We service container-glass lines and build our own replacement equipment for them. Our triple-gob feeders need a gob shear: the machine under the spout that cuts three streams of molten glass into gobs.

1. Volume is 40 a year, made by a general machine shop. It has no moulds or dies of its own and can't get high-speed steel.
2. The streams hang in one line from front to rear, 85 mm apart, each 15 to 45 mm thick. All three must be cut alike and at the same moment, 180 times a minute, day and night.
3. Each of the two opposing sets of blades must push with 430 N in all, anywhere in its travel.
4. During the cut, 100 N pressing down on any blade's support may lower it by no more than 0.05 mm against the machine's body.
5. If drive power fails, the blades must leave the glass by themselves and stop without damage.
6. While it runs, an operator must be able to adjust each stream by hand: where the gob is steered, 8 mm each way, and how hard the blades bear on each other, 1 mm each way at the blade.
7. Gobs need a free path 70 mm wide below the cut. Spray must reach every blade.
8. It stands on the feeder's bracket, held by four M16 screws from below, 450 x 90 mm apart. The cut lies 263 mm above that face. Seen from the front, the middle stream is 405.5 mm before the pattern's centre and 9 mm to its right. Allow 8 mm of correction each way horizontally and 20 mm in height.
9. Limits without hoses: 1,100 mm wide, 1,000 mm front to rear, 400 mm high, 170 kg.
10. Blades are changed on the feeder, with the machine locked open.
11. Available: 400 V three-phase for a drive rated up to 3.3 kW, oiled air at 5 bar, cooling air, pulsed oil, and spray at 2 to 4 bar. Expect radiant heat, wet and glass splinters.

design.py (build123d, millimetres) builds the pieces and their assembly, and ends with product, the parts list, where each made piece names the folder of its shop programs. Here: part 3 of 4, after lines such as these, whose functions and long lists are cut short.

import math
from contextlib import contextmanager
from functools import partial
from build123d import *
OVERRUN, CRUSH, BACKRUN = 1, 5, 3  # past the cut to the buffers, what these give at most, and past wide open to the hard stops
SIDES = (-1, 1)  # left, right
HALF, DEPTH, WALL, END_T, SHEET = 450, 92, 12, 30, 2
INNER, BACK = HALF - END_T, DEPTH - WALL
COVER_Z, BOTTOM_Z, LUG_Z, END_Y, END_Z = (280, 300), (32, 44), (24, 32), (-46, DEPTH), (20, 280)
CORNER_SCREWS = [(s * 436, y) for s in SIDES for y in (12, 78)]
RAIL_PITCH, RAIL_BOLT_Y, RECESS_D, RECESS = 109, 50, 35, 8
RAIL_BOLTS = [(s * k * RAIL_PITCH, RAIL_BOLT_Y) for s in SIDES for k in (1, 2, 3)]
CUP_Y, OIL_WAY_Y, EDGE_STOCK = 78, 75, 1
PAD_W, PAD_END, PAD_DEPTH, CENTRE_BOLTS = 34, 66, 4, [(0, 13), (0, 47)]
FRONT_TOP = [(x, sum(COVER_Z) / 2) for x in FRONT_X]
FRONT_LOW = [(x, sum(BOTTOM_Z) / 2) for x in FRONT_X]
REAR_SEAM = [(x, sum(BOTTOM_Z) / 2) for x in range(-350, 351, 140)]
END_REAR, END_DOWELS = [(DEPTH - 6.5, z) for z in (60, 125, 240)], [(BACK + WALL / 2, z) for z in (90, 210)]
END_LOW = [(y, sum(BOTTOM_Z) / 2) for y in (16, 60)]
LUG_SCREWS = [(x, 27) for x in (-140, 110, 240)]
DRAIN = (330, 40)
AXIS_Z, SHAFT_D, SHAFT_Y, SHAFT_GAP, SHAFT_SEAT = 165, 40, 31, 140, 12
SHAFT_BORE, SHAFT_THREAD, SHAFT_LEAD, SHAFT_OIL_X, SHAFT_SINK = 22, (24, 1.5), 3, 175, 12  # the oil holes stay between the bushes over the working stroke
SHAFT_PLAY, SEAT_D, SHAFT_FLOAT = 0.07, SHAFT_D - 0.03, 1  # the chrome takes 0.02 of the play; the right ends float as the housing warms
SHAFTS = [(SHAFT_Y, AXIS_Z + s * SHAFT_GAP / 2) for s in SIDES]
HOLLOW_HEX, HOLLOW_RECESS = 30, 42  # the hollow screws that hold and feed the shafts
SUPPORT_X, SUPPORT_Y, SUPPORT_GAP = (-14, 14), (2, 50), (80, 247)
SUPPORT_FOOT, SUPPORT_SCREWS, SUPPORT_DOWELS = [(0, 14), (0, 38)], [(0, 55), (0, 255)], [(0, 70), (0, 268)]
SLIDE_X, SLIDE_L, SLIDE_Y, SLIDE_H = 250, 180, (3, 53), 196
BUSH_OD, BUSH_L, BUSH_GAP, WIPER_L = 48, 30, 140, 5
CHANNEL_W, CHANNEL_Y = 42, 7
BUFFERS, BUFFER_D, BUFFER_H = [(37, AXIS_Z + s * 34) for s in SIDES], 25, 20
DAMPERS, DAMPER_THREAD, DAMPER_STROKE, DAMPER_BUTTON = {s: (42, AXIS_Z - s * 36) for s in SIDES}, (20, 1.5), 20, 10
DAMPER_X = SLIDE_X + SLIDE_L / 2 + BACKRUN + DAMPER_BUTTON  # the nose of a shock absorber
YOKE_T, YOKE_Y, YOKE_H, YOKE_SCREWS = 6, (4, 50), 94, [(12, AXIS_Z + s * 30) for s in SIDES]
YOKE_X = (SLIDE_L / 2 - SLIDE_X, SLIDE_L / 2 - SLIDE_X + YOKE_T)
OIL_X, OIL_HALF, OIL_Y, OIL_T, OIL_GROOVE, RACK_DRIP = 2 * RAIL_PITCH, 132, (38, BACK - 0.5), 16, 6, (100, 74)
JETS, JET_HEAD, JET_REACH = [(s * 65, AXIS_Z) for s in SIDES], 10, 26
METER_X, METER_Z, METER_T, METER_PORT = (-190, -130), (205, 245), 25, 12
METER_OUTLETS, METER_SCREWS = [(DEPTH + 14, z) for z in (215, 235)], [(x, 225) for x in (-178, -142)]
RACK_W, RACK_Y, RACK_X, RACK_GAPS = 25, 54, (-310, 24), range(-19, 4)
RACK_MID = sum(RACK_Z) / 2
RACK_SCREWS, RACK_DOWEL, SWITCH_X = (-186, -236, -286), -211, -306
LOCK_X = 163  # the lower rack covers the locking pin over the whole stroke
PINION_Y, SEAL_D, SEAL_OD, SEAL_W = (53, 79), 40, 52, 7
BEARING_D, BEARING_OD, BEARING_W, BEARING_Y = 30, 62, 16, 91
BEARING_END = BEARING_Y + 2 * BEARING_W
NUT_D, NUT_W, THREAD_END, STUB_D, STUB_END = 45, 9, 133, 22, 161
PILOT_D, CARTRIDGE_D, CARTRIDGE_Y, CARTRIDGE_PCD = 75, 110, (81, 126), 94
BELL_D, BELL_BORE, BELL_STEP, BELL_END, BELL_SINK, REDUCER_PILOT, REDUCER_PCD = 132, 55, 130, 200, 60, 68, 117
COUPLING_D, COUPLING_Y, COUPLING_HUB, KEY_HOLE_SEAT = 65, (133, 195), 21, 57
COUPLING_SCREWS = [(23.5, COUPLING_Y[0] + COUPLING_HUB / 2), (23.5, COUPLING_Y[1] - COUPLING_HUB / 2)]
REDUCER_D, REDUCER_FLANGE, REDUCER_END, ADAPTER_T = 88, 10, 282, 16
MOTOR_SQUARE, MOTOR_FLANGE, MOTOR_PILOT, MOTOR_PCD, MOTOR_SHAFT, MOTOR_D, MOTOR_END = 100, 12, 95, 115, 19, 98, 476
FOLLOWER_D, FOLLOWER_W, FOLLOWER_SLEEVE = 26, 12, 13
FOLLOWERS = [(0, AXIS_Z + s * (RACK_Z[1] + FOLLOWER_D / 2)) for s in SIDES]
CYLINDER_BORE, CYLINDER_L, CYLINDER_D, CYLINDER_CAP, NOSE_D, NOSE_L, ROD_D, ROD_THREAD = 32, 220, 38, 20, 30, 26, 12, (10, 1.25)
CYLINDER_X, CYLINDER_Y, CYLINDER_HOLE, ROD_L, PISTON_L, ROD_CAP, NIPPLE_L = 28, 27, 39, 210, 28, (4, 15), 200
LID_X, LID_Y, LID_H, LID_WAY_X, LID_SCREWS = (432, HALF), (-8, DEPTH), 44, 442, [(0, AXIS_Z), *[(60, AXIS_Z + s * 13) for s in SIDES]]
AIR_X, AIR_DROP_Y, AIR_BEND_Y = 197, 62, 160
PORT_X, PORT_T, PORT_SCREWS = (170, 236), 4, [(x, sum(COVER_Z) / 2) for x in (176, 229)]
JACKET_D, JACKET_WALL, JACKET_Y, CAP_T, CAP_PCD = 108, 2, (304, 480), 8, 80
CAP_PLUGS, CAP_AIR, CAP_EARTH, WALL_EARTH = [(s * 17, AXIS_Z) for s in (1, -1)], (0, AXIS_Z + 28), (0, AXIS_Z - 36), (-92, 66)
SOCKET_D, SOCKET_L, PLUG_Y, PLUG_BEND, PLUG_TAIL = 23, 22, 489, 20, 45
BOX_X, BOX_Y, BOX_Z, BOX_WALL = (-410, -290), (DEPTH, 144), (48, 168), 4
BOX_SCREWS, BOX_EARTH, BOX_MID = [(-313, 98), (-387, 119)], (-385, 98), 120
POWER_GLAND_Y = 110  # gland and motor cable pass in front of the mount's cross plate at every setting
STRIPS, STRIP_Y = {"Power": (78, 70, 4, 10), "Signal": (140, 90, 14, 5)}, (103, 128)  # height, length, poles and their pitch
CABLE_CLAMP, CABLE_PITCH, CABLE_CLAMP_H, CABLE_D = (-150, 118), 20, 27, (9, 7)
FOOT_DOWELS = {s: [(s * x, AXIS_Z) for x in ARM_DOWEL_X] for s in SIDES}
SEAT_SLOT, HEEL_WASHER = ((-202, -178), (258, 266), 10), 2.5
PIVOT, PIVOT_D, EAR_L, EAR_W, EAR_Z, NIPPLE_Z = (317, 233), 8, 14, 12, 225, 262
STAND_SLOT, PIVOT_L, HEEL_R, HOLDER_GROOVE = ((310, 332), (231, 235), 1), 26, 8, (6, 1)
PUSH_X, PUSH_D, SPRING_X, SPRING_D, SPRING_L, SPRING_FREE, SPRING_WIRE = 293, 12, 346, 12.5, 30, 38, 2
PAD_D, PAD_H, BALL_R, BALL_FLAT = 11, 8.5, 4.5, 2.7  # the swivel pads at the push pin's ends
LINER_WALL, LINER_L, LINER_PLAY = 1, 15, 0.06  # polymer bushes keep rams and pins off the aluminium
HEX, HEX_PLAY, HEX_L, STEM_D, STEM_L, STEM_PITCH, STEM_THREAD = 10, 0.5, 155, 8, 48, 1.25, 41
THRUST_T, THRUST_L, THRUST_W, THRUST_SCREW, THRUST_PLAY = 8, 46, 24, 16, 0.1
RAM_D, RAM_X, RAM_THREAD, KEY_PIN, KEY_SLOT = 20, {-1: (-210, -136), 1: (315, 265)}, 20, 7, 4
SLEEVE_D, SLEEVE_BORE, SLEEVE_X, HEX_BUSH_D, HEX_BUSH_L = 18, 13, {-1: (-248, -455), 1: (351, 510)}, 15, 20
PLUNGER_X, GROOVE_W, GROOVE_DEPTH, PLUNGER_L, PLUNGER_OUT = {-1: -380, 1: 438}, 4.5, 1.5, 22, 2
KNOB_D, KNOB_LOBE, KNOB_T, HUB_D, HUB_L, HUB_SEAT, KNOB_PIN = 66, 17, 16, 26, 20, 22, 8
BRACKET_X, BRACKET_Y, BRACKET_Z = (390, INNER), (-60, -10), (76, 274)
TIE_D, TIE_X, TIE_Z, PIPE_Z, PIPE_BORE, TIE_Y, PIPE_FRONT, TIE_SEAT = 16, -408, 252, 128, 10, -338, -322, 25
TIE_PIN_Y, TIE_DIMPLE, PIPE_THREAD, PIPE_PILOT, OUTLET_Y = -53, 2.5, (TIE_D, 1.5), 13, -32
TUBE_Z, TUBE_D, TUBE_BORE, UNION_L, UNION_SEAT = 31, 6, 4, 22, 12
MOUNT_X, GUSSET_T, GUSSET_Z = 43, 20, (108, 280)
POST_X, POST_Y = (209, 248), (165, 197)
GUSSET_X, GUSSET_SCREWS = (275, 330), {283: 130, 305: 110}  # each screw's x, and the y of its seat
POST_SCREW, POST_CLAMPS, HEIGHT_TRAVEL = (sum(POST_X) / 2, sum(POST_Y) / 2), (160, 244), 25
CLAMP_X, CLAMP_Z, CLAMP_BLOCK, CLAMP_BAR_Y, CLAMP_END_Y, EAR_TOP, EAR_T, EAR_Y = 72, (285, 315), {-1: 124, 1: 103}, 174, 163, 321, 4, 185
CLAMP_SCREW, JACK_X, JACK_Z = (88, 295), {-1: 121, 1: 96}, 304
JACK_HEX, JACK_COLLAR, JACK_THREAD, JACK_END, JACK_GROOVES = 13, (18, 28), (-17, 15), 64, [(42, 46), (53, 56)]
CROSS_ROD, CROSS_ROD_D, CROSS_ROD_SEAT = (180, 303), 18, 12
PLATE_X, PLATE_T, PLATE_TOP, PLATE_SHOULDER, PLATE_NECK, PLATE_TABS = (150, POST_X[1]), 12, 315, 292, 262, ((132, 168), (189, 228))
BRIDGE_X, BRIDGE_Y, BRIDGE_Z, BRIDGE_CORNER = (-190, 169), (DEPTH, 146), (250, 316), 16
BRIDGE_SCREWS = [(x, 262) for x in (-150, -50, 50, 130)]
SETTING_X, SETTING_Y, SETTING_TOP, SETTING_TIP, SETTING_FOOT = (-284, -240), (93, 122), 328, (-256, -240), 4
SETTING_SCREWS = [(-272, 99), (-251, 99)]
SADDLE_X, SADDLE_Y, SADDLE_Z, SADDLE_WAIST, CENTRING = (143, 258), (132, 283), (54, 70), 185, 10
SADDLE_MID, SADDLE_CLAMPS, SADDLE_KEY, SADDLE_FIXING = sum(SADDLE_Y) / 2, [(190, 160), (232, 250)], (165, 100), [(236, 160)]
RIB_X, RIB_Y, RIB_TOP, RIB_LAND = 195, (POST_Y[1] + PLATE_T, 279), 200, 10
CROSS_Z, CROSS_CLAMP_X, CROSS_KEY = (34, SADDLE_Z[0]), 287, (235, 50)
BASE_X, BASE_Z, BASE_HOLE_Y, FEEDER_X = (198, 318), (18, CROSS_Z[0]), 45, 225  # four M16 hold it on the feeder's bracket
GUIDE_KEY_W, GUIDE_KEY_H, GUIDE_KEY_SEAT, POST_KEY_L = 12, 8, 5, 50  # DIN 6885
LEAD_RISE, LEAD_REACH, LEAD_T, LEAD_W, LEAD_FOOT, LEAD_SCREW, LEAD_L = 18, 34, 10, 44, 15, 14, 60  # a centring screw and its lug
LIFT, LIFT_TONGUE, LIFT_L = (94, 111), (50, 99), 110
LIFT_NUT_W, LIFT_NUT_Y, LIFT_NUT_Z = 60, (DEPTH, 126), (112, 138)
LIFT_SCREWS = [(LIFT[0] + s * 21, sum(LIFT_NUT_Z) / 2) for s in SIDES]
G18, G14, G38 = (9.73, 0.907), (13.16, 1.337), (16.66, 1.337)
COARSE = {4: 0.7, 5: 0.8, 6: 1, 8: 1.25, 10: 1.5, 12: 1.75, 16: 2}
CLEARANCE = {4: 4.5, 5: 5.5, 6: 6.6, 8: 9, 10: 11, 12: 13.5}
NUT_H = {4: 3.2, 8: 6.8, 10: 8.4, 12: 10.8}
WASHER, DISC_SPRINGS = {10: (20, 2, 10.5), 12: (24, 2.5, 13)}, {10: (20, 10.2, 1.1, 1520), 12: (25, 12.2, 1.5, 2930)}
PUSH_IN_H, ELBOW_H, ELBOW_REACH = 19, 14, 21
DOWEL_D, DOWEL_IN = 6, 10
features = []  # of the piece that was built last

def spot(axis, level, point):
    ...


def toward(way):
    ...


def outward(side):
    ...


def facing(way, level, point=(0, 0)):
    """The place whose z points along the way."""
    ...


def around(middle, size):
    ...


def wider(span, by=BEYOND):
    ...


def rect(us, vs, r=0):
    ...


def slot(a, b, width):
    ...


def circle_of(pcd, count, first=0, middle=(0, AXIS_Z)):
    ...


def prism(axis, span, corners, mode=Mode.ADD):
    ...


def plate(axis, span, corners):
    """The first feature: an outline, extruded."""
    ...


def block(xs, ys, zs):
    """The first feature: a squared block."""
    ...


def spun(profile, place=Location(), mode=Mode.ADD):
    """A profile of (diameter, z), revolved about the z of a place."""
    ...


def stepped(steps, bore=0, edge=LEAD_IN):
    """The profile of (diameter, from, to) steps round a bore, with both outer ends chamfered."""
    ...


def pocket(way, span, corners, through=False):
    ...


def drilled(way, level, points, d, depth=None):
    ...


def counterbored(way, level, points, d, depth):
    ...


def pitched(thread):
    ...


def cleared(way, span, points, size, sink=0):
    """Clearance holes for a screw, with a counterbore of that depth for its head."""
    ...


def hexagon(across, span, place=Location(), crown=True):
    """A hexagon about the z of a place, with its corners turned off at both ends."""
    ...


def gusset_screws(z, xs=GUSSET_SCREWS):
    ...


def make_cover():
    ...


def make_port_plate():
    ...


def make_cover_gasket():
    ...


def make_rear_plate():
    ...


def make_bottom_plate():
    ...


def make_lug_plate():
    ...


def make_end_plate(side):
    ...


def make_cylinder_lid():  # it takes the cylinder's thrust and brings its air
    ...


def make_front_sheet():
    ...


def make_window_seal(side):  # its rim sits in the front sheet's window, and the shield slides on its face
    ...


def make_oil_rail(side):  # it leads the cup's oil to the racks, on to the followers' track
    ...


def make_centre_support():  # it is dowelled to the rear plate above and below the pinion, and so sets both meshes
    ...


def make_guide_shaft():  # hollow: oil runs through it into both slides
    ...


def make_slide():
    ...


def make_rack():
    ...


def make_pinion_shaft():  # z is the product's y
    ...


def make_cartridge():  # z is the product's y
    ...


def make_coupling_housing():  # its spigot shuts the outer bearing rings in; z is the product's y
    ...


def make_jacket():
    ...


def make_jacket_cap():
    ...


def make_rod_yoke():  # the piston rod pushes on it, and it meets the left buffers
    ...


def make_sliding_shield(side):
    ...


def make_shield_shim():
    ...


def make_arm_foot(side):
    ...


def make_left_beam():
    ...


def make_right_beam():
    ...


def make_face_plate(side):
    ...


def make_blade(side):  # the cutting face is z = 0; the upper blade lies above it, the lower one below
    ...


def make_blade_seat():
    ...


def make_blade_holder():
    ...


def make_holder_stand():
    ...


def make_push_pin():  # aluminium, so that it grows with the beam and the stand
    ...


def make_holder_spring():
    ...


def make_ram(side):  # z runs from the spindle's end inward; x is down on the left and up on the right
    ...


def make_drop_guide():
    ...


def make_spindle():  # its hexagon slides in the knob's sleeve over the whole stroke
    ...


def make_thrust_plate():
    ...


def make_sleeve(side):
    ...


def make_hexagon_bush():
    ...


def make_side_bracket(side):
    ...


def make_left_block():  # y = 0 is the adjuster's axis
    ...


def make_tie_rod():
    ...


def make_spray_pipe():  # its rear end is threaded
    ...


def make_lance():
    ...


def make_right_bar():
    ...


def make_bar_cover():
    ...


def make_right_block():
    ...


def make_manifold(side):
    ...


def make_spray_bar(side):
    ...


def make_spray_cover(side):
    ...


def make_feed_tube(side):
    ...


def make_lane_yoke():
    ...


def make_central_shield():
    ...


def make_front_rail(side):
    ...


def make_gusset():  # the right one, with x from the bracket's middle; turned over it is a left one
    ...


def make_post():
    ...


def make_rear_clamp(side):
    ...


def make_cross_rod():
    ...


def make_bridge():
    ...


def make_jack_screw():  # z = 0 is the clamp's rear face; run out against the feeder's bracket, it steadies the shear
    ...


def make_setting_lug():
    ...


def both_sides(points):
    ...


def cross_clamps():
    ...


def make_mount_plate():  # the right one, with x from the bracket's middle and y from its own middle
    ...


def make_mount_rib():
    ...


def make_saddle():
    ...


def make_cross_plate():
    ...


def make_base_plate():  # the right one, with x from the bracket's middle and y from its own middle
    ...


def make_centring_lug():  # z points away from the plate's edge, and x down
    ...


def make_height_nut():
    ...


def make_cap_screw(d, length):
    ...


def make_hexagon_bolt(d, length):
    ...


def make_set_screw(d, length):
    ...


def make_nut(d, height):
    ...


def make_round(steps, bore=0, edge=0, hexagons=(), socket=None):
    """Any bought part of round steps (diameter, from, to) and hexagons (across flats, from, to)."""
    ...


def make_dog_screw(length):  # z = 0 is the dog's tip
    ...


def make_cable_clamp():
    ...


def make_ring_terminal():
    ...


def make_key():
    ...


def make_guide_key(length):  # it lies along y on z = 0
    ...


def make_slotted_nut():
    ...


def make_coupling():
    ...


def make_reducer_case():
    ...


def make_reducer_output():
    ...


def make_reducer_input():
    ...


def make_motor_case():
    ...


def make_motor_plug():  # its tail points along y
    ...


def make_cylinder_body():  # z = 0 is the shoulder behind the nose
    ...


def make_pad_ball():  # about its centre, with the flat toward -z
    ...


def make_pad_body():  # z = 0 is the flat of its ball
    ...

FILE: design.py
def make_oil_jet():  # it squirts along x
    with BuildPart() as jet:
        spun(stepped([(6, -JET_REACH - 4, -WALL), (G18[0], -WALL, 0), (13, 0, JET_HEAD)]))
        hexagon(14, (0, JET_HEAD))
        spun(stepped([(3, -JET_REACH - 1, 2), (G18[0], 2, JET_HEAD)], edge=0), mode=Mode.SUBTRACT)
        drilled("+x", 3, [(0, -JET_REACH)], 1, 3)
    return jet.part


def make_oil_distributor():
    ys, inlet = (DEPTH, DEPTH + METER_T), (sum(METER_X) / 2, sum(METER_Z) / 2)
    ports = [("+y", ys[1], inlet), *[(outward(s), x, p) for s, x in zip(SIDES, METER_X) for p in METER_OUTLETS]]
    with BuildPart() as meter:
        block(METER_X, ys, METER_Z)
        cleared("+y", ys, METER_SCREWS, 5)
        for port in ports:
            spun(stepped([(12, 0, METER_PORT)], 6.1, 0), facing(*port))
    return meter.part


def make_elbow(thread, length, body, reach, outlet, outlet_d, tube, nut=0):
    """An elbow whose outlet points along x, that far above its seat."""
    with BuildPart() as elbow:
        spun(stepped([(thread, -length, 0), (body, 0, reach + outlet_d / 2 + 1)], edge=1))
        spun(stepped([(outlet_d, 0, outlet)]), facing("+x", 0, (0, reach)))
        if nut:
            hexagon(nut, (outlet - 9, outlet - 1), facing("+x", 0, (0, reach)))
        spun(stepped([(tube - 2, -length, reach + 3)], edge=0), mode=Mode.SUBTRACT)
        spun(stepped([(tube + 0.1, 0, outlet)], edge=0), facing("+x", 0, (0, reach)), Mode.SUBTRACT)
    return elbow.part


def make_lance_head():  # it blows cooling air along its axis, on to the left arm
    with BuildPart() as head:
        spun(stepped([(12, -9, 0), (17, 0, 22)], edge=1))
        spun(stepped([(13, 0, 18), (25, 18, 30)], edge=1.5), facing("+x", 0, (0, 8)))
        spun(stepped([(6, -9, 18), (1.5, 18, 22)], edge=0), mode=Mode.SUBTRACT)
    return head.part


def make_knob():  # z = 0 is the sleeve's end
    top = HUB_L + KNOB_T - HUB_SEAT
    with BuildPart() as knob:
        spun(stepped([(HUB_D, -HUB_SEAT, top - 1)], edge=1))
        for size in ((KNOB_D, KNOB_LOBE), (KNOB_LOBE, KNOB_D)):
            with Locations((0, 0, top - KNOB_T / 2)):
                lobe = Box(*size, KNOB_T, mode=Mode.PRIVATE)
            add(lobe.chamfer(1.5, None, lobe.edges()))
        counterbored("-z", -HUB_SEAT, [(0, 0)], SLEEVE_D, HUB_SEAT)
        drilled("+y", around(0, HUB_D), [(0, -KNOB_PIN)], 4)
        drilled("+z", (0, top), [(0, 0)], 6)  # for a grease nipple
    return knob.part


def box_corners():
    return [(x, z) for x in wider(BOX_X, -7) for z in wider(BOX_Z, -7)]


BOX_PORTS, BOX_SWITCH_GLAND = [(BOX_MID, z) for z, *_ in STRIPS.values()], (-381, BOX_MID)
BOX_GLANDS = [(y, z) for y, (_, z) in zip((POWER_GLAND_Y, BOX_MID), BOX_PORTS)]


def strip_screws(*kinds):
    return [(x, STRIPS[kind][0]) for kind in kinds for x in around(sum(BOX_X) / 2, STRIPS[kind][1] - 12)]


def make_junction_box():
    front, back = BOX_Y
    with BuildPart() as box:
        plate("y", BOX_Y, rect(BOX_X, BOX_Z, 5))
        pocket("+y", (front + BOX_WALL, back), rect(wider(BOX_X, -BOX_WALL), wider(BOX_Z, -BOX_WALL), 14))
        for p in box_corners():
            prism("y", BOX_Y, slot(p, p, 11))
        for p in strip_screws(*STRIPS):
            prism("y", (front, STRIP_Y[0]), slot(p, p, 11))
        prism("y", BOX_Y, rect(BOX_X, around(sum(BOX_Z) / 2, BOX_WALL)))  # an earthed wall between power and signals
        counterbored("+y", back, box_corners(), 4, 12)
        counterbored("+y", STRIP_Y[0], strip_screws(*STRIPS), 4, 9)
        cleared("+y", (front, front + BOX_WALL), [*BOX_SCREWS, BOX_EARTH], 5)
        drilled("+x", BOX_X[1], BOX_GLANDS, 16, BOX_WALL)
        drilled("+z", BOX_Z[1], [BOX_SWITCH_GLAND], 16, BOX_WALL)
        drilled("-x", BOX_X[0], BOX_PORTS, 20, BOX_WALL)
    return box.part


def make_box_lid():
    ys = (BOX_Y[1], BOX_Y[1] + BOX_WALL)
    with BuildPart() as lid:
        plate("y", ys, rect(BOX_X, BOX_Z, 5))
        cleared("+y", ys, box_corners(), 4)
    return lid.part


def make_terminal_strip(kind):
    middle, (z, length, poles, pitch) = sum(BOX_X) / 2, STRIPS[kind]
    with BuildPart() as strip:
        block(around(middle, length), STRIP_Y, around(z, 24))
        drilled("+y", STRIP_Y, strip_screws(kind), CLEARANCE[4])
        counterbored("+y", STRIP_Y[1], strip_screws(kind), 8, STRIP_Y[1] - STRIP_Y[0] - 4)
        drilled("+y", STRIP_Y[1], [(middle + (k - (poles - 1) / 2) * pitch, z + s * 7) for s in SIDES for k in range(poles)], 3, 4)
    return strip.part


def male(thread, length, at=0):
    d, pitch = pitched(thread)
    return {"male": True, "d": d, "pitch": pitch, "from": [0, 0, at], "to": [0, 0, at - length]}


def female(thread, start, end):
    d, pitch = pitched(thread)
    return {"male": False, "d": d, "pitch": pitch, "from": list(start), "to": list(end)}

def catalogue():
    """Each piece's shape and its entry in the product; fasteners are added as they are used."""
    steel, stainless, alloy = ("mild steel S235", "nickel"), ("stainless steel 304", "stainless steel"), ("aluminium 6061-T6", "nickel")
    bronze, black = ("phosphor bronze", "bronze"), ("mild steel S235", "black paint")
    made = {
        "Cover": (make_cover, alloy), "Cover gasket": (make_cover_gasket, ("foam", "black rubber")), "Rear plate": (make_rear_plate, alloy),
        "Bottom plate": (make_bottom_plate, alloy), "Lug plate": (make_lug_plate, stainless), "Front sheet": (make_front_sheet, stainless),
        "Port plate": (make_port_plate, stainless), "Centre support": (make_centre_support, alloy), "Guide shaft": (make_guide_shaft, ("hardened shaft steel", "chrome")),
        "Cylinder lid": (make_cylinder_lid, alloy), "Slide": (make_slide, alloy), "Rack": (make_rack, ("alloy steel 42CrMo4", "steel")),
        "Pinion shaft": (make_pinion_shaft, ("case-hardening steel 16MnCr5", "steel")), "Cartridge": (make_cartridge, ("steel C45", "nickel")),
        "Coupling housing": (make_coupling_housing, alloy), "Jacket": (make_jacket, black), "Jacket cap": (make_jacket_cap, black), "Rod yoke": (make_rod_yoke, steel),
        "Shield shim": (make_shield_shim, stainless), "Left beam": (make_left_beam, alloy), "Right beam": (make_right_beam, alloy),
        "Upper blade": (partial(make_blade, -1), ("tool steel O1", "polished steel")), "Lower blade": (partial(make_blade, 1), ("tool steel O1", "polished steel")),
        "Blade seat": (make_blade_seat, stainless), "Blade holder": (make_blade_holder, stainless), "Holder stand": (make_holder_stand, alloy),
        "Push pin": (make_push_pin, ("aluminium 6061-T6", "aluminium")), "Holder spring": (make_holder_spring, stainless), "Guide ram": (partial(make_ram, -1), bronze), "Wedge ram": (partial(make_ram, 1), bronze),
        "Drop guide": (make_drop_guide, stainless), "Spindle": (make_spindle, stainless), "Thrust plate": (make_thrust_plate, bronze),
        "Hexagon bush": (make_hexagon_bush, bronze), "Left block": (make_left_block, alloy), "Tie rod": (make_tie_rod, stainless),
        "Spray pipe": (make_spray_pipe, stainless), "Lance": (make_lance, stainless), "Right bar": (make_right_bar, alloy), "Bar cover": (make_bar_cover, stainless),
        "Right block": (make_right_block, alloy), "Lane yoke": (make_lane_yoke, alloy), "Central shield": (make_central_shield, stainless),
        "Gusset": (make_gusset, steel), "Post": (make_post, steel), "Cross rod": (make_cross_rod, stainless), "Bridge": (make_bridge, alloy),
        "Mount plate": (make_mount_plate, steel), "Jack screw": (make_jack_screw, stainless), "Setting lug": (make_setting_lug, alloy),
        "Mount rib": (make_mount_rib, steel), "Saddle": (make_saddle, steel), "Base plate": (make_base_plate, steel),
        "Cross plate": (make_cross_plate, alloy), "Centring lug": (make_centring_lug, steel), "Height nut": (make_height_nut, bronze)}
    for side, hand in HANDS.items():
        for name, make, stuff in (("end plate", make_end_plate, alloy), ("sliding shield", make_sliding_shield, stainless), ("arm foot", make_arm_foot, alloy),
                                  ("face plate", make_face_plate, stainless), ("sleeve", make_sleeve, stainless), ("bracket", make_side_bracket, alloy),
                                  ("manifold", make_manifold, alloy), ("spray bar", make_spray_bar, alloy), ("spray cover", make_spray_cover, stainless),
                                  ("feed tube", make_feed_tube, stainless), ("front rail", make_front_rail, stainless), ("rear clamp", make_rear_clamp, steel),
                                  ("oil rail", make_oil_rail, alloy), ("window seal", make_window_seal, ("PTFE", "black plastic"))):
            made[f"{hand} {name}"] = (partial(make, side), stuff)
    for name, (make, (material, finish)) in made.items():
        shapes[name] = make()
        ends = lambda f, p: (spot(f["way"], f["level"], p), spot(f["way"], f["level"], p) - toward(f["way"]) * f["depth"])
        threads = [female((f["d"], f["pitch"]), *ends(f, p)) for f in features if f["kind"] == "tap" for p in f["points"]]
        pieces[name] = {"folder": name.lower().replace(" ", "_"), "material": material, "finish": finish, "threads": threads}
    pieces["Spindle"]["threads"] = [male(STEM_D, STEM_THREAD, STEM_THREAD - STEM_L)]
    pieces["Jack screw"]["threads"] = [male(10, JACK_THREAD[1] - JACK_THREAD[0], JACK_THREAD[1])]
    pieces["Spray pipe"]["threads"].append(male(PIPE_THREAD, TIE_SEAT - PIPE_PILOT + 2, BRACKET_Y[0] + TIE_SEAT - PIPE_FRONT))
    pieces["Pinion shaft"]["threads"] = [male((BEARING_D, 1.5), THREAD_END - BEARING_END + 2, THREAD_END)]

    def buy(name, sold_as, shape, grams, *threads, material="stainless steel 304", finish="stainless steel"):
        shapes[name], pieces[name] = shape, {"bought": sold_as, "material": material, "finish": finish, "grams": grams, **({"threads": list(threads)} if threads else {})}

    hard, rubber = dict(material="bearing steel", finish="steel"), dict(material="rubber FKM", finish="black rubber")
    brass, cast = dict(material="brass", finish="nickel"), dict(material="aluminium", finish="aluminium")
    flange = REDUCER_END + MOTOR_FLANGE
    motor = "brushless AC servo motor 400 V 3.3 kW, 10.5 N m air-cooled, 26 N m peak, 3000 rpm, class F, with resolver, PTC thermal protector and two M23 sockets"
    buy("Servo motor", motor, make_motor_case(), 7300, *[female(6, (*p, JACKET_Y[1]), (*p, JACKET_Y[1] - 18)) for p in circle_of(CAP_PCD, 4, 45, (0, 0))],
        *[{**female((SOCKET_D, 1), (x, 0, MOTOR_END + SOCKET_L), (x, 0, PLUG_Y - 2)), "male": True} for x, _ in CAP_PLUGS], material="steel and copper", finish="black paint")
    for name, sold_as in (("Motor plug", "angled M23 power plug, 6 poles, 630 V 28 A, keyed"), ("Resolver plug", "angled M23 signal plug, 12 poles, keyed")):
        buy(name, sold_as, make_motor_plug(), 110, female((SOCKET_D, 1), (0, 0, 0), (0, 0, MOTOR_END + SOCKET_L - PLUG_Y)), **brass)
    buy("Motor shaft", motor, make_round([(MOTOR_SHAFT, REDUCER_END - 36, flange + 10.1), (55, flange + 10.1, MOTOR_END - 40.1), (MOTOR_SHAFT, MOTOR_END - 40.1, MOTOR_END - 11)], edge=0.5), 2100, **hard)
    reducer = "planetary reducer size 90, 5:1, 5 arcmin, 110 N m and 3 times that at an emergency stop, with a clamp hub for the motor shaft"
    buy("Reducer", reducer, make_reducer_case(), 2500, *[female(8, (*p, REDUCER_END), (*p, REDUCER_END - ADAPTER_T)) for p in circle_of(MOTOR_PCD, 4, 45, (0, 0))], **cast)
    buy("Reducer output", reducer, make_reducer_output(), 850, **hard)
    buy("Reducer input", reducer, make_reducer_input(), 350, **hard)
    buy("Coupling", "backlash-free jaw coupling 65 x 62 with clamp hubs, bores 22 with keyway, 98 Shore A spider, 160 N m", make_coupling(), 450, **cast)
    buy("Key", "parallel key 6 x 6 x 25 with round ends", make_key(), 6.7, material="steel C45", finish="steel")
    bearing = "sealed angular contact ball bearing 7206-2RS, 30 x 62 x 16, greased for life"
    buy("Bearing inner ring", bearing, make_round([(41, 0, BEARING_W)], BEARING_D), 70, **hard)
    buy("Bearing outer ring", bearing, make_round([(BEARING_OD, 0, BEARING_W)], [(41.1, 0.5, BEARING_W - 0.5), (52, 0, 0.5), (52, BEARING_W - 0.5, BEARING_W)], 0.5), 130, **hard)
    buy("Slotted nut", "self-locking slotted nut KMK6, M30x1.5", make_slotted_nut(), 50, female((BEARING_D, 1.5), (0, 0, 0), (0, 0, NUT_W)), **hard)
    buy("Shaft seal", "rotary shaft seal 40 x 52 x 7, FKM", make_round([(SEAL_OD, 0, SEAL_W)], SEAL_D, 0.5), 14, **rubber)
    buy("Bronze bush", "sintered bronze bush 40 x 48 x 30", make_round([(BUSH_OD, 0, BUSH_L)], SHAFT_D, 0.6), 109, material="sintered bronze", finish="bronze")
    buy("Wiper", "shaft wiper 40 x 48 x 5, FKM in a steel case", make_round([(BUSH_OD, 0, WIPER_L)], SHAFT_D, 0.3), 8, **rubber)
    buy("Buffer", "polyurethane stop buffer 25 x 20, 95 Shore A, 14 J, with stud M6 x 8", make_round([(6, -8, 0), (BUFFER_D, 0, BUFFER_H)], edge=0.6), 20, male(6, 8), material="TPU rubber", finish="black rubber")
    damper, length = "self-compensating shock absorber M20x1.5, stroke 20, 60 J, with button and return spring", HALF - DAMPER_X
    buy("Shock absorber", damper, make_round([(DAMPER_THREAD[0], 0, length)], [(6.1, 0, 41)], 0.8, socket=(8, length - 6, length)), 170, male(DAMPER_THREAD, length - 4, length), finish="blackened steel")
    buy("Absorber rod", damper, make_round([(16, -DAMPER_BUTTON, 0), (6, 0, 40)], edge=0.5), 20, finish="chrome")
    buy("Absorber nut", "lock nut M20x1.5 for a shock absorber, 24 across flats", make_nut(DAMPER_THREAD[0], 6), 9, female(DAMPER_THREAD, (0, 0, 0), (0, 0, 6)))
    follower = "eccentric cam follower KRE26, 26 x 12, M10x1"
    buy("Follower stud", follower, make_round([(10, -22, -10), (FOLLOWER_SLEEVE, -10, 0), (17, 0, 1.5), (14, 1.5, 1.7 + FOLLOWER_W), (17, 1.7 + FOLLOWER_W, 3 + FOLLOWER_W)]), 35, male((10, 1), 12, -10), **hard)
    buy("Follower ring", follower, make_round([(FOLLOWER_D, 1.6, 1.6 + FOLLOWER_W)], 14.05, 0.3), 30, **hard)
    cylinder, tip = "round air cylinder 32 x 150 with axial port and low-friction FKM seals, 480 N at 6 bar", YOKE_X[1] + ROD_CAP[0] - CYLINDER_X
    port = CYLINDER_CAP / 2
    buy("Opening cylinder", cylinder, make_cylinder_body(), 380, female(G18, (0, CYLINDER_D / 2, port), (0, CYLINDER_D / 2 - 9, port)), female(G18, (0, 0, CYLINDER_L), (0, 0, CYLINDER_L - 11)))
    buy("Piston rod", cylinder, make_round([(ROD_THREAD[0], tip, tip + 22), (ROD_D, tip + 22, tip + ROD_L), (CYLINDER_BORE - 0.1, tip + ROD_L, tip + ROD_L + PISTON_L)], edge=0.6), 240, male(ROD_THREAD, 22, tip + 22), finish="chrome")
    buy("Rod cap", "hardened thrust cap 20 x 15, tapped M10x1.25", make_round([(20, 0, ROD_CAP[1])], [(ROD_THREAD[0], *ROD_CAP)], 1), 28, female(ROD_THREAD, (0, 0, ROD_CAP[1]), (0, 0, ROD_CAP[0])), **hard)
    buy("Breather", "sunk sintered breather filter with taper thread R1/8", make_round([(G18[0], -6, 0)], edge=0.5, socket=(4, -2, 0)), 2, male(G18, 6), material="sintered bronze", finish="bronze")
    buy("Barrel nipple", "barrel nipple G1/8 x 200", make_round([(G18[0], 0, NIPPLE_L)], 5.6, 0.5), 75, male(G18, 11, 11), male(G18, 11, NIPPLE_L))
    buy("Oil distributor", "metering oil distributor with push-in ports for tube 6, four outlets of 0.1 cm3", make_oil_distributor(), 210, **cast)
    buy("Oil jet", "oil jet G1/8 with side outlet 1, 30 long", make_oil_jet(), 16, male(G18, WALL), female(G18, (0, 0, JET_HEAD), (0, 0, 2)), **brass)
    buy("Hollow screw", "hollow screw M24x1.5 x 22 with port G1/8", make_round([(SHAFT_THREAD[0], -22, 0), (HOLLOW_HEX - 1, 0, 8)], [(6, -22, 0), (G18[0], 0, 8)], 0.5, [(HOLLOW_HEX, 0, 8)]), 118,
        male(SHAFT_THREAD, 22), female(G18, (0, 0, 8), (0, 0, 0)))
    buy("Shaft plug", "sunk taper plug DIN906 M24x1.5", make_round([(SHAFT_THREAD[0], -12, 0)], edge=0.5, socket=(12, -6, 0)), 34, male(SHAFT_THREAD, 12))
    for name, d in (("Ram", RAM_D), ("Pin", PUSH_D)):
        outside = d + 2 * LINER_WALL
        buy(f"{name} bush", f"dry-running polymer bush {d} x {outside} x {LINER_L}, to 200 C", make_round([(outside, -LINER_L, 0)], d, 0.3), d / 14, material="PPS-GF40", finish="dark grey plastic")
    pad = "swivel thrust pad 11 x 8.5 with stud M6 and a hardened, flatted ball"
    buy("Swivel pad", pad, make_pad_body(), 5, male(6, 8, PAD_H + 8), material="stainless steel 420")
    buy("Pad ball", pad, make_pad_ball(), 2.7, material="stainless steel 420")
    for length in {POST_KEY_L, CROSS_KEY[1], SADDLE_KEY[1]}:
        buy(f"Guide key {length}", f"parallel key DIN6885 A 12 x 8 x {length}", make_guide_key(length), round(0.73 * length), material="steel C45", finish="steel")
    for d, (outside, bore, t, force) in DISC_SPRINGS.items():  # pressed flat
        buy(f"Disc springs M{d}", f"pair of disc springs DIN 2093 A, {outside} x {bore} x {t}, {force} N", make_round([(outside, 0, 2 * t)], bore), round(outside * outside * t / 110, 1), material="stainless spring steel 301")
    buy("Home switch", "inductive proximity switch M12x1, 24 V PNP, 2 mm", make_round([(12, -WALL, 33)], edge=0.5), 25, male((12, 1), 43, 31), **brass)
    lock = "index plunger with rest position, M16x1.5, 8 mm pin"
    buy("Locking plunger", lock, make_round([(16, 0, 34)], 8.1, hexagons=[(19, 26, 34)]), 35, male((16, 1.5), 25, 25))
    buy("Locking pin", lock, make_round([(8, 0, 42.3), (31, 42.3, 71.3)], edge=1), 35, finish="black plastic")
    buy("Junction box", "die-cast junction box 120 x 120 x 56 with two chambers, IP66", make_junction_box(), 450, *[female(4, (x, BOX_Y[1], z), (x, BOX_Y[1] - 12, z)) for x, z in box_corners()],
        *[female(4, (x, STRIP_Y[0], z), (x, STRIP_Y[0] - 9, z)) for x, z in strip_screws(*STRIPS)],
        *[female((16, 1.5), (BOX_X[1], *p), (BOX_X[1] - BOX_WALL, *p)) for p in BOX_GLANDS], female((16, 1.5), (*BOX_SWITCH_GLAND, BOX_Z[1]), (*BOX_SWITCH_GLAND, BOX_Z[1] - BOX_WALL)),
        *[female((20, 1.5), (BOX_X[0], *p), (BOX_X[0] + BOX_WALL, *p)) for p in BOX_PORTS], **cast)
    for kind, sold_as in zip(STRIPS, ("terminal strip, 4 poles at 10, 800 V 32 A", "terminal strip, 14 poles at 5, 250 V 10 A")):
        buy(f"{kind} terminal strip", sold_as, make_terminal_strip(kind), 65, material="PA6 V0", finish="grey plastic")
    buy("Box lid", "lid for junction box 120 x 120, with seal", make_box_lid(), 150, **cast)
    buy("Cable gland", "brass cable gland M16x1.5, EMC, cable 5 to 9", make_round([(16, -6, 0), (17, 0, 21)], 9.2, 1, [(18, 0, 5), (18, 6, 14)]), 22, male((16, 1.5), 6), **brass)
    for name, sold_as in (("Power socket", "M23 power socket, 6 poles, 630 V 28 A, keyed"), ("Signal socket", "M23 signal socket, 12 poles, keyed")):
        buy(name, sold_as, make_round([(20, -6, 0), (23, 0, 24)], [(18, 10, 24)], 0.5, [(25, 0, 5)]), 45, male((20, 1.5), 6), **brass)
    buy("Earth terminal", "crimp ring terminal for an M5 earth stud, 1.5 mm2", make_ring_terminal(), 1, material="copper", finish="tin")
    buy("Toothed washer", "toothed lock washer DIN6797 for M5", make_round([(10, 0, 0.6)], 5.3), 0.3)
    buy("Cable clamp", "twin clamp 36 x 30 x 27 with inserts for cables of 9 and 7", make_cable_clamp(), 30, material="PP", finish="black plastic")
    buy("Heel washer", "wedge-lock washer pair for M10, 10.7 x 21 x 2.5", make_round([(21, 0, HEEL_WASHER)], 10.7, 0.3), 4.5)
    buy("Pivot pin", "stainless dowel pin 8 x 26 with an M5 thread to pull it", make_round([(PIVOT_D, 0, PIVOT_L)], [(4.2, PIVOT_L - 10, PIVOT_L)], 0.8), 9)
    buy("Keeper washer", "wide washer 5.3 x 15 x 1", make_round([(15, 0, 1)], 5.3), 1.2)
    for side, length in zip(SIDES, (30, 16)):
        buy(f"{HANDS[side]} key screw", f"dog-point set screw M10 x {length} with locking patch", make_dog_screw(length), length / 2, male(10, length - 5, length))
    buy("Locating screw", "dog-point set screw M10 x 16 with locking patch", make_dog_screw(16), 8, male(10, 11, 16))
    buy("Oil cup", "oil cup G1/8 with lid", make_round([(G18[0], -7, 0), (12, 0, 4), (17, 4, 15)], [(4, -7, 6), (13, 6, 13)], 0.8), 14, male(G18, 7), **brass)
    buy("Air elbow", "long elbow fitting G1/4 with union nut, tube 8", make_elbow(G14[0], 12, 24, AIR_BEND_Y - DEPTH - PORT_T, 26, 16, 8, 19), 190, male(G14, 12))
    for name, tube, body in (("Push-in", 6, 12), ("Air", 8, 13.6)):
        buy(f"{name} fitting", f"push-in fitting G1/8, tube {tube}", make_round([(G18[0], -6, 0), (body, 0, PUSH_IN_H)], [(tube - 1.5, -6, 2), (tube + 0.1, 2, PUSH_IN_H)], 0.5, [(math.ceil(body + 0.1), 0, 5)]), 10, male(G18, 6), **brass)
    for name, thread, sold_as in (("Push-in elbow", G18, "push-in elbow G1/8, tube 6"), ("Lance elbow", (12, 1.5), "push-in elbow M12x1.5, tube 6")):
        buy(name, sold_as, make_elbow(thread[0], 6, math.ceil(thread[0]) + 3, ELBOW_H, ELBOW_REACH, 12, 6), 14, male(thread, 6), **brass)
    buy("Tube union", "compression fitting G1/8, tube 6", make_round([(G18[0], -6, 0), (11, 0, UNION_L)], [(TUBE_BORE, -6, UNION_L - UNION_SEAT), (TUBE_D, UNION_L - UNION_SEAT, UNION_L)], 0.5, [(14, 0, 5), (14, 10, UNION_L)]), 24, male(G18, 6))
    buy("Nozzle", "full-cone spray nozzle G1/8 with lock nut", make_round([(G18[0], -9, 0), (10, 0, 13)], [(4, -9, 10), (2, 10, 13)], 1.5, [(17, 0, 3.5), (13, 3.5, 9)]), 16, male(G18, 9))
    buy("Screw plug", "screw plug DIN908 G1/8 with seal", make_round([(G18[0], -8, 0), (14, 0, 3)], edge=0.5, socket=(5, -2, 3)), 7, male(G18, 8))
    buy("Gallery plug", "sunk taper plug DIN906 R3/8", make_round([(G38[0], -10, 0)], edge=0.5, socket=(8, -5, 0)), 13, male(G38, 10))
    buy("Drain fitting", "hose tail G1/4, hose 10", make_round([(G14[0], -9, 0), (10, 0, 24)], 7, 0.5, [(17, 0, 6)]), 20, male(G14, 9), **brass)
    buy("Right inlet", "compression fitting G3/8, tube 12", make_round([(G38[0], -10, 0), (18, 0, 36)], [(9, -10, 20), (12, 20, 36)], 1, [(24, 14, 32)]), 80, male(G38, 10))
    buy("Left inlet", "compression fitting M12x1.5, tube 10", make_round([(12, -9, 0), (16, 0, 20)], [(7, -9, 8), (10, 8, 20)], 1, [(19, 4, 18)]), 40, male((12, 1.5), 9))
    buy("Lance head", "blow nozzle M12x1.5 with strainer bowl", make_lance_head(), 75, male((12, 1.5), 9))
    buy("Grease nipple", "button-head grease nipple DIN3404 M6, 16", make_round([(6, -6, 0), (9, 0, 4), (7, 4, 8), (16, 8, 12)], 2, 0.6), 9, male(6, 6))
    top = HUB_L + KNOB_T - HUB_SEAT
    buy("Knob", "four-lobe hand knob 66, phenolic, bore 18, its end tapped M6", make_knob(), 55, female(6, (0, 0, top), (0, 0, 0)), material="bakelite", finish="black plastic")
    buy("Knob nipple", "funnel-type grease nipple DIN3405 M6", make_round([(6, -6, 0)], [(2, -6, 3)], 0.5, [(7, 0, 3)]), 2, male(6, 6))
    buy("Spring pin", "slotted spring pin ISO 8752 4 x 28", make_round([(4, -HUB_D / 2, 28 - HUB_D / 2)], 2.4, 0.3), 1.7, material="spring steel", finish="steel")
    plunger, end = "stainless spring plunger M10 x 22 with locking patch, pin 4, stroke 3, 20 to 35 N", PLUNGER_OUT + PLUNGER_L
    buy("Plunger", plunger, make_round([(10, PLUNGER_OUT, end)], [(4.1, PLUNGER_OUT, 12)], 1, socket=(3, end - 3, end)), 8.4, male(10, PLUNGER_L, end))
    buy("Plunger pin", plunger, make_round([(4, 0, 12)], edge=0.8), 0.8)


# ---- Assembly, in its order; screws without a lock nut go in with thread locker, pipe threads with sealant ----

HANDS = {-1: "Left", 1: "Right"}
shapes, pieces, places, joins = {}, {}, {}, []
bodies = {"mount": []}
benches = [[]]  # the steps of the product, then of each group that is being built aside


def copy(name, place=Location(), body="frame"):
    places.setdefault(name, []).append(place)
    bodies.setdefault(body, []).append(f"{name}-{len(places[name])}")
    return bodies[body][-1]


def step(copies, way=None, travel=0):
    benches[-1].append({"put": copies, **({"from": list(toward(way)), "travel": travel} if way and benches[-1] else {})})
    return copies


def put(name, way=None, travel=0, at=(Location(),), body="frame", join=None):
    """Copies of a piece come from that way; join is a copy that they are joined to, and how."""
    copies = step([copy(name, place, body) for place in ([at] if isinstance(at, Location) else at)], way, travel)
    if join:
        joins.extend([c, *join] for c in copies)
    return copies[0] if len(copies) == 1 else copies


def insert(name, way, level, points, travel=40, body="frame", turn=Location(), join=None):
    return put(name, way, travel, [facing(way, level, p) * turn for p in points], body, join)


@contextmanager
def group(name, way, travel):
    benches.append([])
    yield
    steps = benches.pop()
    benches[0].append({"group": name, "steps": steps})
    step(["@" + name], way, travel)


def standard(name, sold_as, make, *sizes):
    if name not in shapes:
        shapes[name], pieces[name] = make(*sizes), {"bought": sold_as, "finish": "stainless steel"}
    return name


def screws(d, length, way, level, points, body="frame", sunk=0):
    name = standard(f"Cap screw M{d}x{length}", f"ISO4762 M{d}x{length}", make_cap_screw, d, length)
    return insert(name, way, level - sunk * toward(way).dot(Vector(1, 1, 1)), points, length + sunk + 2, body)


def bolt(d, length):
    return standard(f"Hexagon bolt M{d}x{length}", f"ISO4017 M{d}x{length}", make_hexagon_bolt, d, length)


def bolts(d, length, way, level, points, body="frame", sunk=0):
    return insert(bolt(d, length), way, level - sunk * toward(way).dot(Vector(1, 1, 1)), points, length + sunk + 2, body)


def set_screw(d, length):
    return standard(f"Set screw M{d}x{length}", f"ISO4026 M{d}x{length}", make_set_screw, d, length)


def nut(d):
    return standard(f"Nut M{d}", f"ISO4032 M{d}", make_nut, d, NUT_H[d])


def thin_nut(d, pitch):
    size = f"M{d}" if pitch == COARSE.get(d) else f"M{d}x{pitch}"
    return standard(f"Thin nut {size}", f"ISO4035 {size}", make_nut, d, d / 2)


def washer(d):
    outside, t, bore = WASHER[d]
    return standard(f"Washer M{d}", f"ISO7089 M{d}", make_round, [(outside, 0, t)], bore)


def earth(way, level, point, length, travel, turn):
    """A ring terminal under a toothed washer and a screw of its own."""
    above = lambda by: level + by * toward(way).dot(Vector(1, 1, 1))
    insert("Earth terminal", way, level, [point], travel, turn=Rot(Z=turn))
    insert("Toothed washer", way, above(0.8), [point], travel)
    insert(standard(f"Earth screw M5x{length}", f"ISO4762 M5x{length}", make_cap_screw, 5, length), way, above(1.4), [point], travel)


def dowel(d, length):
    return standard(f"Dowel {d}x{length}", f"ISO2338 {d}x{length}", make_round, [(d, 0, length)], 0, d / 10)


def dowels(way, level, points, into, body="frame", d=DOWEL_D, depth=DOWEL_IN):
    """Dowels are pressed into a face by half their length."""
    insert(dowel(d, 2 * depth), way, level - depth * toward(way).dot(Vector(1, 1, 1)), points, depth + 5, body, join=(into, "press"))


def clamp_bolts(d, length, way, level, points, body="frame"):
    """Eased by a third of a turn, these still hold a slide's faces together on their disc springs."""
    springs = level + WASHER[d][1]
    insert(washer(d), way, level, points, 15, body)
    insert(f"Disc springs M{d}", way, springs, points, 10, body)
    return bolts(d, length, way, springs + 2 * DISC_SPRINGS[d][2], points, body)


def carriage(side):
    return HANDS[side].lower() + " carriage"


def fit_slide(side):
    body, turn = carriage(side), Location() if side < 0 else Pos(Z=2 * AXIS_Z) * Rot(Y=180)
    across = lambda xs, z: [(-side * x, AXIS_Z - side * z) for x in xs]
    with group(HANDS[side].lower() + " slide", outward(side), 420):
        slide = put("Slide", at=turn, body=body)
        for s in SIDES:
            middle = side * SLIDE_X
            insert("Bronze bush", outward(s), middle + s * (BUSH_GAP - BUSH_L) / 2, SHAFTS, 40, body, join=(slide, "press"))  # then sized in line with a mandrel
            insert("Wiper", outward(s), middle + s * (SLIDE_L / 2 - WIPER_L), SHAFTS, 10, body, join=(slide, "press"))
        insert(dowel(8, 26), "-y", CHANNEL_Y - 1, FOOT_DOWELS[side], 20, body, join=(slide, "press"))
        insert(dowel(8, 40), "+y", RACK_Y - 15, across([RACK_DOWEL], RACK_MID), 20, body, join=(slide, "press"))
        put("Rack", "+y", 30, turn, body)
        screws(8, 30, "+y", RACK_Y + RACK_W, across(RACK_SCREWS, RACK_MID), body, sunk=8)
        if side < 0:
            put("Rod yoke", "+x", 20, body=body)
            screws(5, 16, "+x", YOKE_X[1], YOKE_SCREWS, body)


def fit_cylinder():
    """Cylinder, nipple and lid go in and come out as one, through the right end plate."""
    at, shoulder = [(CYLINDER_Y, AXIS_Z)], facing("+x", CYLINDER_X, (CYLINDER_Y, AXIS_Z))
    with group("opening cylinder", "+x", HALF - YOKE_X[1] + 10):
        step([copy("Opening cylinder", shoulder), copy("Piston rod", shoulder, "piston")])
        put("Rod cap", "-x", 20, facing("+x", YOKE_X[1], at[0]), "piston")
        insert("Breather", "+y", CYLINDER_Y + CYLINDER_D / 2 - 1, [(CYLINDER_X + CYLINDER_CAP / 2, AXIS_Z)])
        insert("Barrel nipple", "+x", LID_X[0] + 7 - NIPPLE_L, at)
        put("Cylinder lid", "+x", 15)
        insert("Air fitting", "+y", DEPTH, [(LID_WAY_X, AXIS_Z)])
    screws(6, 20, "+x", LID_X[1], LID_SCREWS, sunk=8)


def fit_housing():
    put("Bottom plate")
    put("Lug plate", "-z", 20)
    screws(6, 20, "-z", LUG_Z[0], LUG_SCREWS)
    insert("Drain fitting", "-z", BOTTOM_Z[0], [DRAIN])
    support = put("Centre support", "+z", 20)
    screws(8, 35, "-z", LUG_Z[0], SUPPORT_FOOT)
    dowels("+y", BACK, SUPPORT_DOWELS, support)
    for s, face in zip(SIDES, (SUPPORT_X[0] + YOKE_T, SUPPORT_X[1])):
        named["buffer", s] = insert("Buffer", outward(s), face, BUFFERS)[0]
    insert("Guide shaft", "+x", -INNER - SHAFT_SEAT, SHAFTS, 2 * HALF)
    insert("Shaft plug", "+x", INNER + SHAFT_SEAT - SHAFT_FLOAT, SHAFTS)
    for s in SIDES:
        fit_slide(s)
    with group("rear wall", "+y", 40):
        put("Rear plate")
        for p, body in zip(FOLLOWERS, ("lower roller", "upper roller")):
            step([copy("Follower stud", facing("-y", BACK, p)), copy("Follower ring", facing("-y", BACK, p), body)], "-y", 30)
        insert(thin_nut(10, 1), "+y", DEPTH, FOLLOWERS)
    screws(6, 16, "+y", DEPTH, SUPPORT_SCREWS, sunk=6.5)
    screws(6, 25, "+y", DEPTH, REAR_SEAM)
    for s, hand in HANDS.items():
        out, nose = outward(s), facing(outward(s), s * DAMPER_X, DAMPERS[s])
        with group(f"{hand.lower()} end", out, 120):
            dowels(outward(-s), s * INNER, END_DOWELS, put(f"{hand} end plate"))
            named["damper", s] = step([copy("Shock absorber", nose), copy("Absorber rod", nose * Pos(Z=-BACKRUN), f"{hand.lower()} absorber rod")], outward(-s), 40)
            insert("Absorber nut", outward(-s), s * INNER, [DAMPERS[s]], 90)
        screws(6, 30, out, s * HALF, END_LOW + END_REAR, sunk=14)
    insert("Hollow screw", "-x", SHAFT_SINK - HALF, SHAFTS)
    for p, turn in zip(SHAFTS, (0, 90)):
        insert("Push-in elbow", "-x", SHAFT_SINK - HALF - 8, [p], turn=Rot(Z=turn))
    fit_cylinder()
    put("Cover gasket", "+z", 10)
    with group("cover", "+z", 50):
        put("Cover")
        for hand in HANDS.values():
            put(f"{hand} oil rail", "-z", 20)
        bolts(12, 25, "+z", COVER_Z[1], RAIL_BOLTS, sunk=RECESS)
        insert("Oil cup", "+z", COVER_Z[1], [(s * OIL_X, CUP_Y) for s in SIDES])
        put("Port plate", "+y", 10)
        screws(5, 12, "+y", DEPTH + PORT_T, PORT_SCREWS)
        insert("Air elbow", "+y", DEPTH + PORT_T, [(AIR_X, sum(COVER_Z) / 2)], turn=Rot(Z=180))
    screws(10, 25, "+z", COVER_Z[1], CORNER_SCREWS, sunk=11)
    pad = COVER_Z[1] - PAD_DEPTH
    bolts(12, 35, "+z", pad, CENTRE_BOLTS[:1])
    with group("locked centre bolt", "+z", 40):
        insert(bolt(12, 45), "+z", pad + NUT_H[12] + 1, CENTRE_BOLTS[1:])
        put(nut(12), "-z", 50, facing("+z", pad, CENTRE_BOLTS[1]))
    put("Front sheet", "-y", 30)
    bolts(8, 16, "-y", -SHEET, FRONT_TOP)
    bolts(6, 12, "-y", -SHEET, FRONT_LOW)
    for hand in HANDS.values():
        put(f"{hand} window seal", "-y", 30)

def fit_drive():
    axis, on_axis = facing("+y", 0, (0, AXIS_Z)), lambda y: facing("+y", y, (0, AXIS_Z))
    insert("Oil jet", "+y", DEPTH, JETS[:1])
    insert("Oil jet", "+y", DEPTH, JETS[1:], turn=Rot(Z=180))
    insert("Push-in elbow", "+y", DEPTH + JET_HEAD, JETS, turn=Rot(Z=-90))
    with group("pinion cartridge", "+y", 60):
        cartridge = put("Cartridge", at=axis)
        put("Shaft seal", "-y", 15, on_axis(CARTRIDGE_Y[0] + 1), join=(cartridge, "press"))
        for y in (BEARING_Y, BEARING_Y + BEARING_W):
            step([copy("Bearing inner ring", on_axis(y), "pinion"), copy("Bearing outer ring", on_axis(y))], "+y", 40)
        shaft = put("Pinion shaft", "-y", 80, axis, "pinion")
        put("Slotted nut", "+y", 35, on_axis(BEARING_END), "pinion")
        put("Key", "+x", 10, axis, "pinion", (shaft, "press"))
    put("Coupling housing", "+y", 60, axis)
    screws(8, 60, "+y", BELL_END, circle_of(CARTRIDGE_PCD, 6, 30), sunk=BELL_SINK)
    coupling = put("Coupling", "+y", 70, axis, "pinion", (shaft, "clamp"))
    step([copy("Reducer", axis), copy("Reducer output", axis, "pinion"), copy("Reducer input", axis, "rotor")], "+y", 35)
    screws(6, 20, "+y", BELL_END + REDUCER_FLANGE, circle_of(REDUCER_PCD, 4))
    insert("Screw plug", "+z", AXIS_Z + KEY_HOLE_SEAT, COUPLING_SCREWS, 20)
    step([copy("Servo motor", axis), copy("Motor shaft", axis, "rotor")], "+y", 45)
    joins.extend([[coupling, "Reducer output-1", "clamp"], ["Reducer input-1", "Motor shaft-1", "clamp"]])
    screws(8, 25, "+y", REDUCER_END + MOTOR_FLANGE, circle_of(MOTOR_PCD, 4, 45))
    with group("jacket", "+y", 200):
        jacket = put("Jacket", at=axis)
        put("Jacket cap", "+y", 10, join=(jacket, "weld"))  # TIG, all round
        insert("Air fitting", "+y", JACKET_Y[1] + CAP_T, [CAP_AIR])
    screws(6, 20, "+y", JACKET_Y[1] + CAP_T, circle_of(CAP_PCD, 4, 45))
    earth("+y", JACKET_Y[1] + CAP_T, CAP_EARTH, 8, 20, 90)
    earth("+y", DEPTH, WALL_EARTH, 8, 20, -90)
    for name, p in zip(("Motor plug", "Resolver plug"), CAP_PLUGS):
        insert(name, "+y", PLUG_Y, [p], 15)
    put("Oil distributor", "+y", 20)
    screws(5, 35, "+y", DEPTH + METER_T, METER_SCREWS)
    insert("Home switch", "+y", DEPTH, [(SWITCH_X, AXIS_Z + RACK_MID)])
    insert(thin_nut(12, 1), "+y", DEPTH, [(SWITCH_X, AXIS_Z + RACK_MID)])
    with group("lock", "+y", 20):
        lock = facing("+y", BACK - 0.5, (LOCK_X, AXIS_Z - RACK_MID))
        step([copy("Locking plunger", lock), copy("Locking pin", lock, "locking pin")])
        put(thin_nut(16, 1.5), "-y", 25, facing("+y", DEPTH, (LOCK_X, AXIS_Z - RACK_MID)))
    with group("junction box", "+y", 20):
        put("Junction box")
        for kind in STRIPS:
            put(f"{kind} terminal strip", "+y", 50)
        screws(4, 12, "+y", STRIP_Y[1], strip_screws(*STRIPS), sunk=STRIP_Y[1] - STRIP_Y[0] - 4)
        insert("Cable gland", "+x", BOX_X[1], BOX_GLANDS)
        insert("Cable gland", "+z", BOX_Z[1], [BOX_SWITCH_GLAND])
        insert("Power socket", "-x", BOX_X[0], BOX_PORTS[:1])
        insert("Signal socket", "-x", BOX_X[0], BOX_PORTS[1:])
    screws(5, 16, "+y", BOX_Y[0] + BOX_WALL, BOX_SCREWS)
    earth("+y", BOX_Y[0] + BOX_WALL, BOX_EARTH, 16, 50, 0)
    put("Box lid", "+y", 10)
    screws(4, 12, "+y", BOX_Y[1] + BOX_WALL, box_corners())
    put("Cable clamp", "+y", 20)
    screws(6, 35, "+y", DEPTH + CABLE_CLAMP_H, [CABLE_CLAMP])


def fit_rear_bracket():
    posts = [(MOUNT_X + s * POST_SCREW[0], POST_SCREW[1]) for s in SIDES]
    gussets = lambda z: [Pos(MOUNT_X, 0, z + GUSSET_T) * Rot(Y=180), Pos(MOUNT_X, 0, z)]
    with group("rear bracket", "+y", 420):
        put("Left rear clamp")
        insert("Cross rod", "+x", MOUNT_X - CLAMP_X - CROSS_ROD_SEAT, [CROSS_ROD])
        put("Right rear clamp", "+x", 20)
        put("Bridge", "-y", 20)
        screws(8, 30, "-y", BRIDGE_Y[0], [(MOUNT_X + s * CLAMP_SCREW[0], CLAMP_SCREW[1]) for s in SIDES], sunk=BRIDGE_Y[1] - BRIDGE_Y[0] - 15)
        put("Gusset", "-z", 20, gussets(GUSSET_Z[1]))
        post = put("Post", "-z", 20, [Pos(x) for x, _ in posts])[1]  # one key only, as the housing grows more than the saddle
        insert(f"Guide key {POST_KEY_L}", "+y", POST_Y[1] - GUIDE_KEY_SEAT, [(posts[1][0], sum(POST_CLAMPS) / 2)], 15, join=(post, "press"))
        screws(10, 45, "+z", CLAMP_Z[1], posts, sunk=9)
        put("Gusset", "-z", 20, gussets(GUSSET_Z[0]))
        screws(10, 35, "-z", GUSSET_Z[0], posts)
        put("Setting lug", "+z", 10)
        bolts(5, 12, "+z", COVER_Z[1] + SETTING_FOOT, SETTING_SCREWS)
    for x, seat in GUSSET_SCREWS.items():
        screws(8, seat - DEPTH + WALL, "+y", seat + 20, [p for z in GUSSET_Z for p in gusset_screws(z, [x])], sunk=20)
    screws(8, 25, "+y", BRIDGE_Y[1], BRIDGE_SCREWS, sunk=BRIDGE_Y[1] - BRIDGE_Y[0] - 14)
    for s in SIDES:
        at = facing("+y", POST_Y[1], (MOUNT_X + s * JACK_X[s], JACK_Z))
        with group(f"{HANDS[s].lower()} jack screw", "+y", 20):
            put("Jack screw", at=at)
            put(nut(10), "-y", 30, at)


def fit_centring_screw(name, way, edge, point, carrier):
    """A bolt, captive in a lug on the edge of one plate, moves the plate above it both ways."""
    lug, inward = facing(way, edge, point) * Rot(Z=90 * (way == "+y")), "-" + way[1]
    head = lug * Pos(-LEAD_RISE, 0, LEAD_REACH)
    with group(name, way, 40):
        put("Centring lug", at=lug, body=carrier)
        named[name] = put(bolt(10, LEAD_L), way, LEAD_L + 2, head, name)
        for n in (1, 2):  # jammed against each other
            put(thin_nut(10, COARSE[10]), inward, LEAD_L, head * Pos(Z=-LEAD_T - THRUST_PLAY - 5 * n), name)
    screws(8, 50, way, edge + LEAD_REACH, [(point[0] + s * LEAD_SCREW, point[1]) for s in SIDES], carrier)


def fit_mount():
    pair = lambda y: [Pos(MOUNT_X, y) * Rot(Z=180), Pos(MOUNT_X, y)]
    with group("mount", "+y", 420):
        cross = put("Cross plate", body="cross slide")
        insert(f"Guide key {SADDLE_KEY[1]}", "+z", CROSS_Z[1] - GUIDE_KEY_SEAT, [(MOUNT_X + SADDLE_KEY[0], SADDLE_MID)], 15, "cross slide", join=(cross, "press"))
        for s, place, p in zip(SIDES, pair(SADDLE_MID), both_sides([(CROSS_KEY[0], SADDLE_MID)])):
            with group(f"{HANDS[s].lower()} base", "-z", 20):
                base = put("Base plate", at=place, body="mount")
                insert(f"Guide key {CROSS_KEY[1]}", "+z", BASE_Z[1] - GUIDE_KEY_SEAT, [p], 15, "mount", Rot(Z=90), (base, "press"))
        named["x clamps"] = clamp_bolts(12, 40, "+z", CROSS_Z[1], cross_clamps(), "mount")
        with group("saddle", "+z", 20):
            saddle = put("Saddle", body="saddle")
            uprights = put("Mount plate", "+z", 20, pair(POST_Y[1] + PLATE_T / 2), "saddle", (saddle, "weld"))  # MAG fillets of 5, in a jig
            ribs = put("Mount rib", "+y", 20, [Pos(MOUNT_X + s * (RIB_X + PLATE_T / 2)) for s in SIDES], "saddle", (saddle, "weld"))
            joins.extend([rib, upright, "weld"] for rib, upright in zip(ribs, uprights))
        named["y clamps"] = clamp_bolts(12, 40, "+z", SADDLE_Z[1], both_sides(SADDLE_CLAMPS), "cross slide")
        fit_centring_screw("x screw", "+x", MOUNT_X + BASE_X[1], (SADDLE_MID, sum(BASE_Z) / 2), "mount")
        fit_centring_screw("y screw", "+y", SADDLE_WAIST, (MOUNT_X, sum(CROSS_Z) / 2), "cross slide")
        named["height screw"] = bolts(12, LIFT_L, "-z", SADDLE_Z[0] - THRUST_PLAY, [LIFT], "height screw")
        insert(washer(12), "+z", SADDLE_Z[1], [LIFT], LIFT_L, "height screw")
        for n in (0, 1):  # jammed against each other
            insert(thin_nut(12, COARSE[12]), "+z", SADDLE_Z[1] + WASHER[12][1] + 6 * n, [LIFT], LIFT_L, "height screw")
        put("Height nut", "+z", 60)
    named["height clamps"] = clamp_bolts(10, 35, "+y", POST_Y[1] + PLATE_T, both_sides([(POST_SCREW[0], z) for z in POST_CLAMPS]))
    screws(8, 45, "+y", LIFT_NUT_Y[1], LIFT_SCREWS)
